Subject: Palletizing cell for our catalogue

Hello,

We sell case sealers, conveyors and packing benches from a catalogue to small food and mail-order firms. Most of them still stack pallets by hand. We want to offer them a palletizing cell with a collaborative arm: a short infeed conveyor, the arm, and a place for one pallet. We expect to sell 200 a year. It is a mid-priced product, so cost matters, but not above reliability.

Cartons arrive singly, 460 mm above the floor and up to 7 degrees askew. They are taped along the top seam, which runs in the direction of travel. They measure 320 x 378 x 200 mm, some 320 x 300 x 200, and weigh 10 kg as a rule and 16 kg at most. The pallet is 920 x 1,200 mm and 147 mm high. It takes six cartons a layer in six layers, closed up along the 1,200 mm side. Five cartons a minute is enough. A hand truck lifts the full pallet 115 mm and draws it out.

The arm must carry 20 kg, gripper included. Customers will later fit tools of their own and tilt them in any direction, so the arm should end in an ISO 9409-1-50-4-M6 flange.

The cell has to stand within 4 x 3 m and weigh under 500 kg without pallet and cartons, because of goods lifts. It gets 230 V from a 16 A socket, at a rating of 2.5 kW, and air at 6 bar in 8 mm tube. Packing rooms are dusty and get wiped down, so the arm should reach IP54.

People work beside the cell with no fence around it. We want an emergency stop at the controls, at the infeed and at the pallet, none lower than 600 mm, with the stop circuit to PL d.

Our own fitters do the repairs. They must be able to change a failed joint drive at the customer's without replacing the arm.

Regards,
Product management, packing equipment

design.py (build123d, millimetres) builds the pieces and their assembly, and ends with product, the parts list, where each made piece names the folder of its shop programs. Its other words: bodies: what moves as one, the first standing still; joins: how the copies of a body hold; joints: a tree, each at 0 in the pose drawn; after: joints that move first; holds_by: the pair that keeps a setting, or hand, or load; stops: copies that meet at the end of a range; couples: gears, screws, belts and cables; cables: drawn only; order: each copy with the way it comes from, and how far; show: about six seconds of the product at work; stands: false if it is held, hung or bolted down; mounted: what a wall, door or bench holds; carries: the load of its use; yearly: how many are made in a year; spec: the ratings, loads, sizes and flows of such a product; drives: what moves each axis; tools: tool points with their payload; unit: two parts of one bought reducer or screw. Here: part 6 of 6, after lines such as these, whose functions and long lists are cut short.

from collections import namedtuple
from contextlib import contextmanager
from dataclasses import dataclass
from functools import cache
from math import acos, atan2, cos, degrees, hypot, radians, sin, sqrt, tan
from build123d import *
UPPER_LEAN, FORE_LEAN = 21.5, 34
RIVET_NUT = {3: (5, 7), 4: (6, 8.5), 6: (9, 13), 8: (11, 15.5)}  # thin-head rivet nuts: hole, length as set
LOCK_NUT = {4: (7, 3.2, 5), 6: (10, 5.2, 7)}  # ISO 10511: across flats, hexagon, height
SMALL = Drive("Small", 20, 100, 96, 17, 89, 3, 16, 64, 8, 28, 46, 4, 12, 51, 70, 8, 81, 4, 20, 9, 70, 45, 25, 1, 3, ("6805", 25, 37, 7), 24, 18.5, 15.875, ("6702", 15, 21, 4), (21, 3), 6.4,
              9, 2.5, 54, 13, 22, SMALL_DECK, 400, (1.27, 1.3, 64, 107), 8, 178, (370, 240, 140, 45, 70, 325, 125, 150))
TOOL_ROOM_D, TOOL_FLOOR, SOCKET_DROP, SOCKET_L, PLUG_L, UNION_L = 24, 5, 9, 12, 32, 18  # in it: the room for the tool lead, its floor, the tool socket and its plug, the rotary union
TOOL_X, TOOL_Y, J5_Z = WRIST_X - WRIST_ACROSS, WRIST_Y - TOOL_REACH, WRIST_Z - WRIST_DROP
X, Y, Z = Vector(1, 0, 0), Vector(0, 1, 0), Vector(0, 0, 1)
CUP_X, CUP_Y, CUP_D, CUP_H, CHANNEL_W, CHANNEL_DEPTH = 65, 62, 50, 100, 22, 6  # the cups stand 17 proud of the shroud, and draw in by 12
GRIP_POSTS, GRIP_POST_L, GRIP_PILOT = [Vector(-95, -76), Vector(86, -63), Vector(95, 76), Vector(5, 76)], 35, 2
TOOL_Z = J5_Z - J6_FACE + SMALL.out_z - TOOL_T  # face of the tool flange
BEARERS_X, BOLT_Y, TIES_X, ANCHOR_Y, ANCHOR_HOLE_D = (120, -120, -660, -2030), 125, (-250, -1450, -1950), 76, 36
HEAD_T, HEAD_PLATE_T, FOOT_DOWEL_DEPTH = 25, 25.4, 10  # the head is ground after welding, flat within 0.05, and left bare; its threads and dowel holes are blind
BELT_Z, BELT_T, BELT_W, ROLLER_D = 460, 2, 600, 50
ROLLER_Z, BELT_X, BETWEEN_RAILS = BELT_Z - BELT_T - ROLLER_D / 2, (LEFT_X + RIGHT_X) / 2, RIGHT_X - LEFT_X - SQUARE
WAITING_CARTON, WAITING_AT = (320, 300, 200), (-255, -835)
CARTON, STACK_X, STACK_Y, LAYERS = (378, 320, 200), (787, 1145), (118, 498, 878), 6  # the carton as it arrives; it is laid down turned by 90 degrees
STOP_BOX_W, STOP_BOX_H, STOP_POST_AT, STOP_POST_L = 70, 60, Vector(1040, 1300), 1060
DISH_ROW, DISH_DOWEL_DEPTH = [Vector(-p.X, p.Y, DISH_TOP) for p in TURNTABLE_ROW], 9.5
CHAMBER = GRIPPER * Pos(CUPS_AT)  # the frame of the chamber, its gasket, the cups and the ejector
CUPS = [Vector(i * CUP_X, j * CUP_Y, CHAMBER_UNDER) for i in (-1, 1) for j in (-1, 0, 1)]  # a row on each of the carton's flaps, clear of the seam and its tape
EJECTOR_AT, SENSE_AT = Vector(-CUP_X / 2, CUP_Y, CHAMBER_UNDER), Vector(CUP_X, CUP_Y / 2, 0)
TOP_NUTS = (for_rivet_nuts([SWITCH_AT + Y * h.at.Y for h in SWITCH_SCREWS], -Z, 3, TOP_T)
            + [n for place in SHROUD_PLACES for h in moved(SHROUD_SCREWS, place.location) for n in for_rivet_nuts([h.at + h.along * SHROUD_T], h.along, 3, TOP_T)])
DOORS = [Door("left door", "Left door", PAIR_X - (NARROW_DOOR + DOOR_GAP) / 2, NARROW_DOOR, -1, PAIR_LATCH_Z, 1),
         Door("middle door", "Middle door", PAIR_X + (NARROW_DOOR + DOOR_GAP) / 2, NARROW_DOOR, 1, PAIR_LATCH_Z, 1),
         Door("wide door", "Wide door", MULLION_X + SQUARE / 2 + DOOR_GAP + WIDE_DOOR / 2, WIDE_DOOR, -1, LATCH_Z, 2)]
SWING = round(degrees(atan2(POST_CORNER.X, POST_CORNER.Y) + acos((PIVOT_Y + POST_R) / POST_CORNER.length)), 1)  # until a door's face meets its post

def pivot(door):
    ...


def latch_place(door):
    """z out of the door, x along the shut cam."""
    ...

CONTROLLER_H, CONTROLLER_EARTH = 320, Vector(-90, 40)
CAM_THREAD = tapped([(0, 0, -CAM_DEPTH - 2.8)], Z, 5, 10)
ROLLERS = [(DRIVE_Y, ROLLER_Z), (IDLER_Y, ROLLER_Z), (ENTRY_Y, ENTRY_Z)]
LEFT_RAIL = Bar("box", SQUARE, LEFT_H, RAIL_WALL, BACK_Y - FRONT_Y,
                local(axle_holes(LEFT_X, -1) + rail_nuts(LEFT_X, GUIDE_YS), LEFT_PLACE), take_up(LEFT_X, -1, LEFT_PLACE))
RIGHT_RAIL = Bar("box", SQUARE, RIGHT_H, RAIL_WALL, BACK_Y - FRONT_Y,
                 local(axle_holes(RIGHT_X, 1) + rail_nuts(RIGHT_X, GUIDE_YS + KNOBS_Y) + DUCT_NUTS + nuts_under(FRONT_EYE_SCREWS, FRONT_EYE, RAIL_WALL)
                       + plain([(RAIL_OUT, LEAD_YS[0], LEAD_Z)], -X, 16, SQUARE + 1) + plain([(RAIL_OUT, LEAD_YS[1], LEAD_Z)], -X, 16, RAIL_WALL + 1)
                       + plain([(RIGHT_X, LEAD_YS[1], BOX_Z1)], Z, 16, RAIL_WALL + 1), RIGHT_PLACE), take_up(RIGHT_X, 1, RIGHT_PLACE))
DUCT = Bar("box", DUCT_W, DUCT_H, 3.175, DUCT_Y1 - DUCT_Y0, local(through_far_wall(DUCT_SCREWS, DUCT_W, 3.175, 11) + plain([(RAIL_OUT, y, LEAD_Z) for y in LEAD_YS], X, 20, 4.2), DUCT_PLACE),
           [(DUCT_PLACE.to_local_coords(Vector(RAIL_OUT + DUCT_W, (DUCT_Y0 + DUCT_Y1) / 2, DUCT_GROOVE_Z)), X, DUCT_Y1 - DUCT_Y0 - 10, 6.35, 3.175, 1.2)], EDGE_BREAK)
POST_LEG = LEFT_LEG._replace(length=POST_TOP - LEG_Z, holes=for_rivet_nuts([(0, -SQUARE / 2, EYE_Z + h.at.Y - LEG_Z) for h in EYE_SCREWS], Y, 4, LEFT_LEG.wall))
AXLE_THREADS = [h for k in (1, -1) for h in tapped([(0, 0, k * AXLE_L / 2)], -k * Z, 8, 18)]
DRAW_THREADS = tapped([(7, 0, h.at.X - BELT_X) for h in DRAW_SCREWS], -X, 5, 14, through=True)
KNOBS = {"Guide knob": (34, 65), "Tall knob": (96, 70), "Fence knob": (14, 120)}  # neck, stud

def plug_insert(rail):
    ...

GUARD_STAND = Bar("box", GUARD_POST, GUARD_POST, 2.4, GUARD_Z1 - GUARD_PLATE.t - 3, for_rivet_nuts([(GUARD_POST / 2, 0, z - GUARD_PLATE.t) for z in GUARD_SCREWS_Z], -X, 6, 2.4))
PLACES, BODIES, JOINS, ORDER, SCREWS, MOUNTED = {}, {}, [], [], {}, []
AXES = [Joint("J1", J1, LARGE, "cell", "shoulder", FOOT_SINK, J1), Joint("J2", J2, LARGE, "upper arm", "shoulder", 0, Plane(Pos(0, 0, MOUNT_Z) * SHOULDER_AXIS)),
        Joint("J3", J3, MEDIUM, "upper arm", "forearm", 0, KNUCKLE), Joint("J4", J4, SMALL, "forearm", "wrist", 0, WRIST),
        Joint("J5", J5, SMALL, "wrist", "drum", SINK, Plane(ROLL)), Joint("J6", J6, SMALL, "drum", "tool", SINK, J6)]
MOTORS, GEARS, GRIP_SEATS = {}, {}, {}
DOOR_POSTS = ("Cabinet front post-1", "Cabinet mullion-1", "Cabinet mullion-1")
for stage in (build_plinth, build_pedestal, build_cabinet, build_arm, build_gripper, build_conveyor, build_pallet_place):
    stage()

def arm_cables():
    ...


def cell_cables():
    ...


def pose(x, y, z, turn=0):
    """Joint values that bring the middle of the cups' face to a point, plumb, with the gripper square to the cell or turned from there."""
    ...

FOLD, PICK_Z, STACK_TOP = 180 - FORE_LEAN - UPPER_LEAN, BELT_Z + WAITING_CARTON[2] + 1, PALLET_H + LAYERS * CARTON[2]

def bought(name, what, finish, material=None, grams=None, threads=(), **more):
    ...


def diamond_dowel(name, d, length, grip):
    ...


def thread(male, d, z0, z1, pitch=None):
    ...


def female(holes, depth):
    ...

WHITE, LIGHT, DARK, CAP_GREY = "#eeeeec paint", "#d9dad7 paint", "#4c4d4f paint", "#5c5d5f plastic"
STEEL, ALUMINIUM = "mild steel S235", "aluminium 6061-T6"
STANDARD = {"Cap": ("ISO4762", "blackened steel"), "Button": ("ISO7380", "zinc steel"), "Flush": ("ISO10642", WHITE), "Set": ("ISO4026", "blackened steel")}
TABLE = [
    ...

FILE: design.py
    *(bought(name, f"{STANDARD[kind][0]} M{m:g}x{length}", STANDARD[kind][1]) for name, (kind, m, length) in SCREWS.items() if kind in STANDARD),
    bought("Sealing screw M3x8", "button head screw M3 x 8 with a seal under its head", "stainless steel", "stainless steel 304", None, [thread(True, 3, 0, -8)]),
    *(bought(f"Rivet nut M{m}", f"thin-head rivet nut M{m}", "zinc steel", STEEL, None, [thread(False, m, 1.2 * m - length, -length)]) for m, (_, length) in RIVET_NUT.items()),
    *(bought(f"Lock nut M{m}", f"ISO10511 M{m}", "zinc steel") for m in LOCK_NUT),
    bought("Foot dowel", "ISO2338 8x20", "steel"),
    diamond_dowel("Foot diamond dowel", 8, 20, FOOT_DOWEL_DEPTH),
    diamond_dowel("Turntable dowel", 8, 16, DISH_DOWEL_DEPTH),
    bought("Tool dowel", "ISO2338 6x12", "steel"),
    bought("Base connector", "hybrid panel connector, thread M25x1.5, 48 V 80 A and bus", "nickel", None, 90, [thread(True, 25, 0, -8, 1.5)]),
    bought("Lock nut M25", "lock nut M25x1.5", "zinc steel", None, 12, [thread(False, 25, 0, 5, 1.5)]),
    bought("Air fitting", "bulkhead push-in fitting M16x1.5, 8 mm on both sides", "nickel", None, 30, [thread(True, 16, 0, -8, 1.5)]),
    bought("Foot air fitting", "reducing bulkhead push-in fitting M16x1.5, 8 mm outside and 6 mm inside", "nickel", None, 30, [thread(True, 16, 0, -8, 1.5)]),
    *(bought(name, f"hose fitting M16x1.5 for 6 mm air hose in an 18 mm sleeve, push-in {tube} mm inside", "#cfcfcd plastic", None, 14, [thread(True, 16, 0, -8, 1.5)])
      for name, tube in (("Elbow hose fitting", 6), ("Drum hose fitting", 4))),
    bought("Tool socket", "M8 panel socket, 8 pins, keyed, 30 V 1.5 A, thread M12x1, with potted leads", "nickel", None, 9, [thread(True, 12, 0, -SOCKET_L, 1), thread(False, 8, 1.5, -6, 1)]),
    bought("Tool plug", "M8 plug, 8 pins, keyed, moulded on two three-core leads", "black plastic", None, 20, [thread(True, 8, 0, -6, 1)]),
    bought("Foot socket", "angled M8 panel socket, 4 pins, turnable", "black plastic", None, 10, [thread(True, 8, 0, -8, 1)]),
    bought("Vent plug", "membrane vent plug M12x1.5", "#eeeeec plastic", None, 3, [thread(True, 12, 0, -8, 1.5)]),
    bought("Rotary union", "rotary bulkhead push-in union M10x1, 4 mm on both sides, 10 bar", "nickel", None, 11, [thread(True, 10, 0, -TOOL_FLOOR, 1)]),
    bought("Sense fitting", "push-in fitting M5, 4 mm", "nickel", None, 3, [thread(True, 5, 0, -4)]),
    bought("Cable gland", "cable gland M16x1.5", "black plastic", None, 9, [thread(True, 16, 0, -8, 1.5)]),
    bought("Cable bush", "push-in cable bush 16 x 7", "black plastic", "LDPE"),
    bought("Lead bush", f"push-in cable bush {SMALL.lead_hole} x {SMALL.shield}", "black plastic", "PA6"),
    bought("Long cable bush", "push-in cable bush 16 x 51", "black plastic", "LDPE"),
    bought("Deck bush", "split push-in cable bush 66 x 5, closed round lines of 14, 8, 7, 4 and 4", "black rubber", "rubber NBR"),
    bought("Deck plug", f"push-in plug for a {ANCHOR_HOLE_D} mm hole in 3 mm sheet", "black plastic", "LDPE"),
    bought("Lock nut M16", "lock nut M16x1.5", "zinc steel", None, 8, [thread(False, 16, 0, 5, 1.5)]),
    bought("Button nut", "ring nut M22x1.5", "black plastic", None, 3, [thread(False, 22, 0, 6, 1.5)]),
    bought("Gripper post", f"hexagon standoff M4 x {GRIP_POST_L}, male-female", "stainless steel", None, 12, [thread(True, 4, 0, -7), thread(False, 4, GRIP_POST_L, GRIP_POST_L - 9)]),
    bought("Suction cup", "bellows suction cup 50 mm, 12 mm stroke, silicone, on an open stem M10x1", "#d8d8d4 plastic", None, 55, [thread(True, 10, 6, 0, 1)]),
    bought("Ejector", "inline vacuum ejector with 24 V valves for suction (normally open) and blow-off, 6 bar, -0.85 bar", "#d8d8d4 plastic", None, 160, [thread(True, 10, 6, 0, 1)]),
    bought("Vacuum switch", "vacuum switch with filter, 24 V, PNP output", "#2a2a2b plastic", None, 90),
    bought("Controller", "robot controller 230 V, 48 V 3 kW output, current-limited and fused, with brake resistor, buffered brake release supply and air preparation", "#3c3d3f paint", None, 12500,
           [{**thread(True, 6, 0, 0), "from": list(CONTROLLER_EARTH + Z * (CONTROLLER_H + 2)), "to": list(CONTROLLER_EARTH + Z * (CONTROLLER_H + 16))}]),
    bought("DIN rail", "top-hat rail TS 35 x 7.5", "zinc steel"),
    bought("Mains plug", "industrial plug 230 V 16 A with earth", "blue plastic", None, 130),
    bought("Earth terminal", "earth terminal block, six ways, DIN rail clip", "#9acd32 plastic", None, 60),
    bought("Earth stud", "earthing weld stud M6 x 16", "copper", STEEL, None, [thread(True, 6, 2, 16)]),
    bought("Ring lug", "crimp ring lug M6", "zinc steel", "copper"),
    bought("Main breaker", "circuit breaker 2-pole C16 with 30 mA residual current trip, DIN rail clip", "light grey plastic", None, 240),
    bought("Field supply", "power supply 24 V 10 A, fused, current-limited, DIN rail clip", "aluminium", None, 700),
    bought("PLC", "PLC 24 V, 16 in, 16 out, DIN rail clip", "dark grey plastic", None, 430),
    bought("Safety relay", "two-channel safety relay with delayed contacts, feedback loop and monitored reset, PL d, DIN rail clip", "yellow plastic", None, 190),
    bought("Contactor", "contactor 25 A with 24 V coil and a mirror contact, DIN rail clip", "light grey plastic", None, 380),
    bought("Stop button", "emergency stop button 22 mm, two opening contacts", "red plastic", None, 70, [thread(True, 22, 0, -16, 1.5)]),
    bought("Stop box", "surface box for one 22 mm stop button", "yellow plastic", None, 110, [thread(False, 22, STOP_BOX_H, STOP_BOX_H - 18, 1.5)]),
    bought("Push button", "push button 22 mm, 24 V, one changeover contact", "#38393b plastic", None, 35, [thread(True, 22, 0, -16, 1.5)]),
    bought("Teach pendant", "teach pendant with stop button and brake release key", "dark grey plastic", None, 1000),
    bought("Pendant holder", "wall holder for the pendant, with end cheeks", "zinc steel"),
    *(bought(name, "concealed weld-on pivot hinge with a drawable pin", LIGHT, STEEL) for name in ("Hinge pin", "Hinge block")),
    *(bought(name, "quarter-turn latch M16 with stops and a spring detent", "black plastic", None, 30, threads)
      for name, threads in (("Door latch", [thread(True, 16, 0, -14, 1.5)]), ("Latch spindle", female(CAM_THREAD, 10)))),
    bought("Latch cam", "cam for a quarter-turn latch", "zinc steel"),
    *(part for name, what, shell, core, more in (("Motor", "crowned motor roller 50 mm with planetary gear, 24 V 50 W", 1200, 1500, []), ("Idler", "crowned conveyor roller 50 mm", 1200, 750, DRAW_THREADS),
                                                 ("Entry", "conveyor roller 25 mm", 560, 600, []))
      for part in (bought(name + " roller", what, "chrome", None, shell), bought(name + " axle", what, "steel", None, core, female(AXLE_THREADS, 18) + female(more, 14)))),
    bought("Axle shim", "shim washer DIN 988, 8 x 14", "steel", STEEL),
    bought("Belt", f"elastic conveyor belt {BELT_W} x {BELT_T}, with hook lacing", "#8b8c88 rubber", "rubber"),
    bought("Levelling foot", "levelling foot 70 mm, M16, with a floor lug", "#2c2c2c plastic", None, 260, [thread(True, 16, 27, 85)]),
    bought("Foot nut", "ISO4035 M16", "zinc steel"),

    *(bought(name, f"mushroom knob 48 mm with stud M8 x {stud}", "#2c2c2c plastic", None, 70, [thread(True, 8, 0, -stud)]) for name, (_, stud) in KNOBS.items()),
    *(bought(name, f"ribbed plug for tube {bar.w:g} x {bar.h:g}", colour, "LDPE") for name, bar, colour in
      (("Post plug", POST_LEG, "#d9dad7 plastic"), ("Duct plug", DUCT, "#5c5d5f plastic"), ("Guard post plug", GUARD_STAND, "#d9dad7 plastic"))),
    *(bought(name, f"ribbed plug for tube {bar.w:g} x {bar.h:g}, with a brass insert M8", "#d9dad7 plastic", "PA6", None, female(plug_insert(bar), 15))
      for name, bar in (("Left rail plug", LEFT_RAIL), ("Right rail plug", RIGHT_RAIL))),
    *(bought(name, f"laser distance sensor, 30 to 700 mm, 24 V, IO-Link, {length} long", "#1f1f20 plastic", None, grams) for name, length, grams in (("Photo eye", 130, 110), ("Front eye", 60, 60))),
    bought("Pallet sensor", "diffuse sensor M12, 24 V, three wires", "nickel", None, 25, [thread(True, 12, 0, -42, 1)]),
    bought("Guard collar", "flanged compression sleeve M6 for 6 mm sheet", "stainless steel", "stainless steel 304"),
    bought("Sensor nut", "ISO4035 M12x1", "zinc steel"),
    bought("Roller drive card", "motor roller drive card 24 V with field terminals", "black plastic", None, 200),
    bought("Pallet", "nine-foot plastic pallet 1200 x 920", "#c4c5c3 plastic", "HDPE", 11000, prop=True),
    bought("Pallet mat", "anti-slip pallet mat", "#4a4a4a plastic", None, 1500, prop=True),
    bought("Carton", "filled carton 320 x 378 x 200", "#b8a898 paint", None, 10000, prop=True),
    bought("Waiting carton", "filled carton 320 x 300 x 200", "#b8a898 paint", None, 10000, prop=True),
]

# The ranges are the arm's own. With this cell's hose and gripper on it, the controller's safety limits keep J4 to -40 ... 90, J5 to -20 ... 20 and J6 to -180 ... 45; the work needs no more.
TREE = [("cell", "shoulder", Z, (-360, 360)),
        ("shoulder", "upper arm", X, (-100 - UPPER_LEAN, 100 - UPPER_LEAN)),  # the upper arm stands over the turntable, and would strike it beyond this
        ("upper arm", "forearm", X, (-168 - FOLD, 168 - FOLD)), ("forearm", "wrist", X, (-360, 360)), ("wrist", "drum", Y, (-360, 360)), ("drum", "tool", Z, (-360, 360))]
# The belt creeps once a carton's front enters the Front eye's beam, and stops 45 further on, 158 apart, then both lie on the carton's side, whichever corner
# leads by up to 7 degrees. They give its place across the belt and its skew, and the arm corrects its pick by them; a carton that reads more is not picked. The End stop only catches an overrun.
ABOVE_PICK, LIFTED = pose(*WAITING_AT, PICK_Z + 260), {**pose(*WAITING_AT, STACK_TOP + CARTON[2] + 60), "J5": 0}
# Every carton is gripped in its middle and set down turned by 90 degrees, far ones first. At the far top corner J4 lies 1402 from J2, of 1440, and can rise 70 more.
ABOVE_STACK, ABOVE_CORNER, AT_CORNER = (pose(x, y, STACK_TOP + rise, 90) for x, y, rise in ((STACK_X[0], STACK_Y[1], 260), (STACK_X[-1], STACK_Y[-1], 50), (STACK_X[-1], STACK_Y[-1], 1)))

product = {
    "name": "Collaborative palletizing cell",
    "yearly": 200,
    "pieces": {name: entry for part in TABLE for name, entry in part.items()},
    "bodies": BODIES,
    "joins": JOINS,
    "joints": [*({"name": j.name, "type": "hinge", "on": parent, "moves": child, "at": list(j.frame.origin), "axis": list(axis), "range": list(span)} for j, (parent, child, axis, span) in zip(AXES, TREE)),
               *({"name": j.name + " rotor", "type": "hinge", "on": j.housing, "moves": j.name + " rotor", "at": list(j.frame.origin), "axis": list(axis)} for j, (_, _, axis, _) in zip(AXES, TREE)),
               *({"name": name, "type": "hinge", "on": "cell", "moves": body, "at": [BELT_X, y, z], "axis": [-1, 0, 0]}
                 for (y, z), name, body in zip(ROLLERS, ("belt", "idler", "entry"), ("motor roller", "idler roller", "entry roller"))),
               *({"name": door.name + " latch", "type": "hinge", "on": door.name, "moves": door.name + " latch", "at": list(latch_place(door).origin), "axis": [0, -door.side, 0], "range": [0, 90],
                  "holds_by": [f"Door latch-{k}", f"Latch spindle-{k}"]} for k, door in enumerate(DOORS, 1)),
               *({"name": door.name, "type": "hinge", "on": "cell", "moves": door.name, "at": list(pivot(door)), "axis": [0, 0, door.side], "range": [0, SWING], "after": {door.name + " latch": 90},
                  "holds_by": "hand"} for door in DOORS)],
    "stops": [{"joint": door.name, "at": at, "between": [door.piece + "-1", other]} for door, post in zip(DOORS, DOOR_POSTS) for at, other in ((0, f"Door stop-{door.bar}"), (SWING, post))],
    "couples": [*({"follows": j.name + " rotor", "drive": j.name, "ratio": j.drive.ratio * (1 if j.housing == child else -1), "between": GEARS[j.name], "unit": True} for j, (_, child, _, _) in zip(AXES, TREE)),
                {"follows": "idler", "drive": "belt", "between": ["Idler roller-1", "Motor roller-1"], "belt": "Belt-1"}],
    # The brakes are for holding. Should the mains fail at speed, their 1200, 550 and 130 N m stay under the gears' momentary limits of 1530, 841 and 191, and the screws with the dowels behind them bear them.
    "drives": [*({"joint": j.name, "by": MOTORS[j.name], "rated": j.drive.torque[2], "peak": j.drive.torque[3], "speed": j.drive.speed, "brake": True} for j in AXES),
               {"joint": "belt", "by": ["Motor axle-1", "Motor roller-1"], "rated": 3, "peak": 8, "speed": 690}],
    "tools": [{"on": "Tool flange-1", "at": [TOOL_X, TOOL_Y, TOOL_Z], "payload_kg": 20}],
    # 230 V 16 A: Mains plug, Main breaker, two Contactors in series, Controller. A second branch feeds the Field supply.
    #   Earth (green and yellow) goes from the Earth terminal to the Controller's own stud, to the Field supply's earth terminal and to studs on deck, back and frame, and by a strap to each door.
    #   Nothing above 48 V leaves the cabinet.
    #   The 200 W lost in the cabinet warm its 4 m2 of sheet by 9 K, so it needs no fan.
    # 48 V, 3 kW peak (limited to 62 A for 1 s, fused at 40 A, 21 A mean), which the Controller shares out among the axes: Base connector (80 A), then two silicone cores, red and black,
    #   and the violet bus lead (CAN and the tool's 24 V) from drive board to drive board. They are 6 mm2 as far as J2 and 4 mm2 to J3 (50 A peak), on XT60 plugs.
    #   A blade fuse of 15 A on J3's board guards the wrist's 1.5 mm2 cores and XT30 plugs (5 A mean; the Controller gives J4 to J6 no more than 15 A together).
    #   Each cable tube has a PTFE liner. The lines are clamped by a grip in the cable plate and by another at the tube's output end (in J6, by the socket and the union): they twist between
    #   the two, and grips on the cable bridges carry the runs through the arm's tubes, so that no plug is pulled. They are plugged in under each cap after the next link is joined.
    #   Each board drives its stator through three red leads of 4 or 0.5 mm2 (at peak torque 39 A for J1 and J2 and 34 A for J3, on two Mega-Fit pins of 23 A to a phase; 8 A for J4 to J6),
    #   releases its brake through the blue pair (24 V by PWM, 0.6 A at most), and reads the motor encoder (grey) and the absolute encoder (white pair of leads) at 3.3 V, 0.1 A together.
    #   The absolute encoders count turns without power, so that no joint can wind its lines further than its range.
    #   Tool: the small board has a resettable 1 A fuse on the tool's 24 V, two low-side outputs with diodes and two PNP inputs. On J6 the tool lead takes them, as six loose fine cores
    #   that wind round the air line, to the Tool socket in the flange. From the Tool plug, one three-core lead (24 V, suction off, blow-off) goes to the Ejector's valves, 0.1 A each,
    #   and one (24 V, 0 V, carton held) to the Vacuum switch. The second input is spare.
    # 24 V 10 A: Field supply, PLC, Safety relay and, by the grey cable, the Controller's logic. The field cable reaches the Roller drive card's terminals, and from there the motor roller,
    #   both eyes, both Push buttons and the conveyor's two stop stations. The two Pallet sensors go straight to the PLC, and the two Foot sockets (spare 24 V inputs and outputs) to the Controller.
    #   The Push buttons, two cores each, are start with reset, and stop at the end of the cycle. Neither is an emergency stop.
    # Stop (yellow, four cores): the Stop buttons on the cabinet, on the conveyor's two posts and at the pallet and, through the Controller, the pendant's button each open both channels
    #   of the Safety relay. The drives ramp down within their peak torque; after 0.5 s the relay drops both Contactors and the roller's enable, and the brakes close at rest
    #   (stop category 1). The Ejector goes on sucking. The Contactors' mirror contacts lie in series in the relay's feedback loop (orange): with one welded, the reset is refused.
    # Freeing a person: while the pendant's release key is held, the Controller puts its buffered 24 V, limited to 3 A, on the harness, with or without mains.
    #   That wakes the boards and lifts the chosen brake, with the motor's phases shorted as a damper; it is too little to drive the arm.
    # Air, 6 bar: 8 mm tube from the Air fitting in the back through the Controller to the Foot air fitting; 6 mm inside the arm to the Elbow hose fitting, and in the outer hose
    #   to the Drum hose fitting; 4 mm down the axis of J6, through the Rotary union to the Ejector.
    #   Six cups of 50 at -0.6 bar lift 707 N, 4.5 times a 16 kg carton that hangs centred under them. Its flap seam runs along the belt, midway between the two rows of cups.
    #   Their stems are open, so the Vacuum switch proves that all six seal: the arm lifts only when it reads -0.5 bar, and stops if it drops out.
    "cables": arm_cables() + cell_cables(),
    "order": ORDER,
    "show": [{"move": {**ABOVE_PICK, "belt": 720}, "seconds": 0.9},
             {"move": pose(*WAITING_AT, PICK_Z), "seconds": 0.6},
             {"move": LIFTED, "seconds": 1.0},
             {"move": ABOVE_STACK, "seconds": 1.4},
             {"move": ABOVE_CORNER, "seconds": 0.7},
             {"move": AT_CORNER, "seconds": 0.3},
             {"move": {**ABOVE_STACK, "J5": 12}, "seconds": 0.8},
             {"move": LIFTED, "seconds": 1.4},
             {"move": {**{j.name: 0 for j in AXES}, "belt": 1440}, "seconds": 1.0}],
    "stands": False,
    "mounted": MOUNTED,
    "carries": [{"on": ["Tool flange-1"], "newtons": 200}],
    # The flows' 0.6 bar is a vacuum
    "spec": {"grams": 360000, "volts": 230, "watts": 2500, "mates": [["Tool flange-1", "PCD 50"]],
             "flows": [{"of": "air", "bar": 0.6, "in": list(CHAMBER.position + cup - Z * (CUP_H - 3)), "out": list(CHAMBER.position + EJECTOR_AT - Z * 70), "bore": 4} for cup in CUPS]},
}
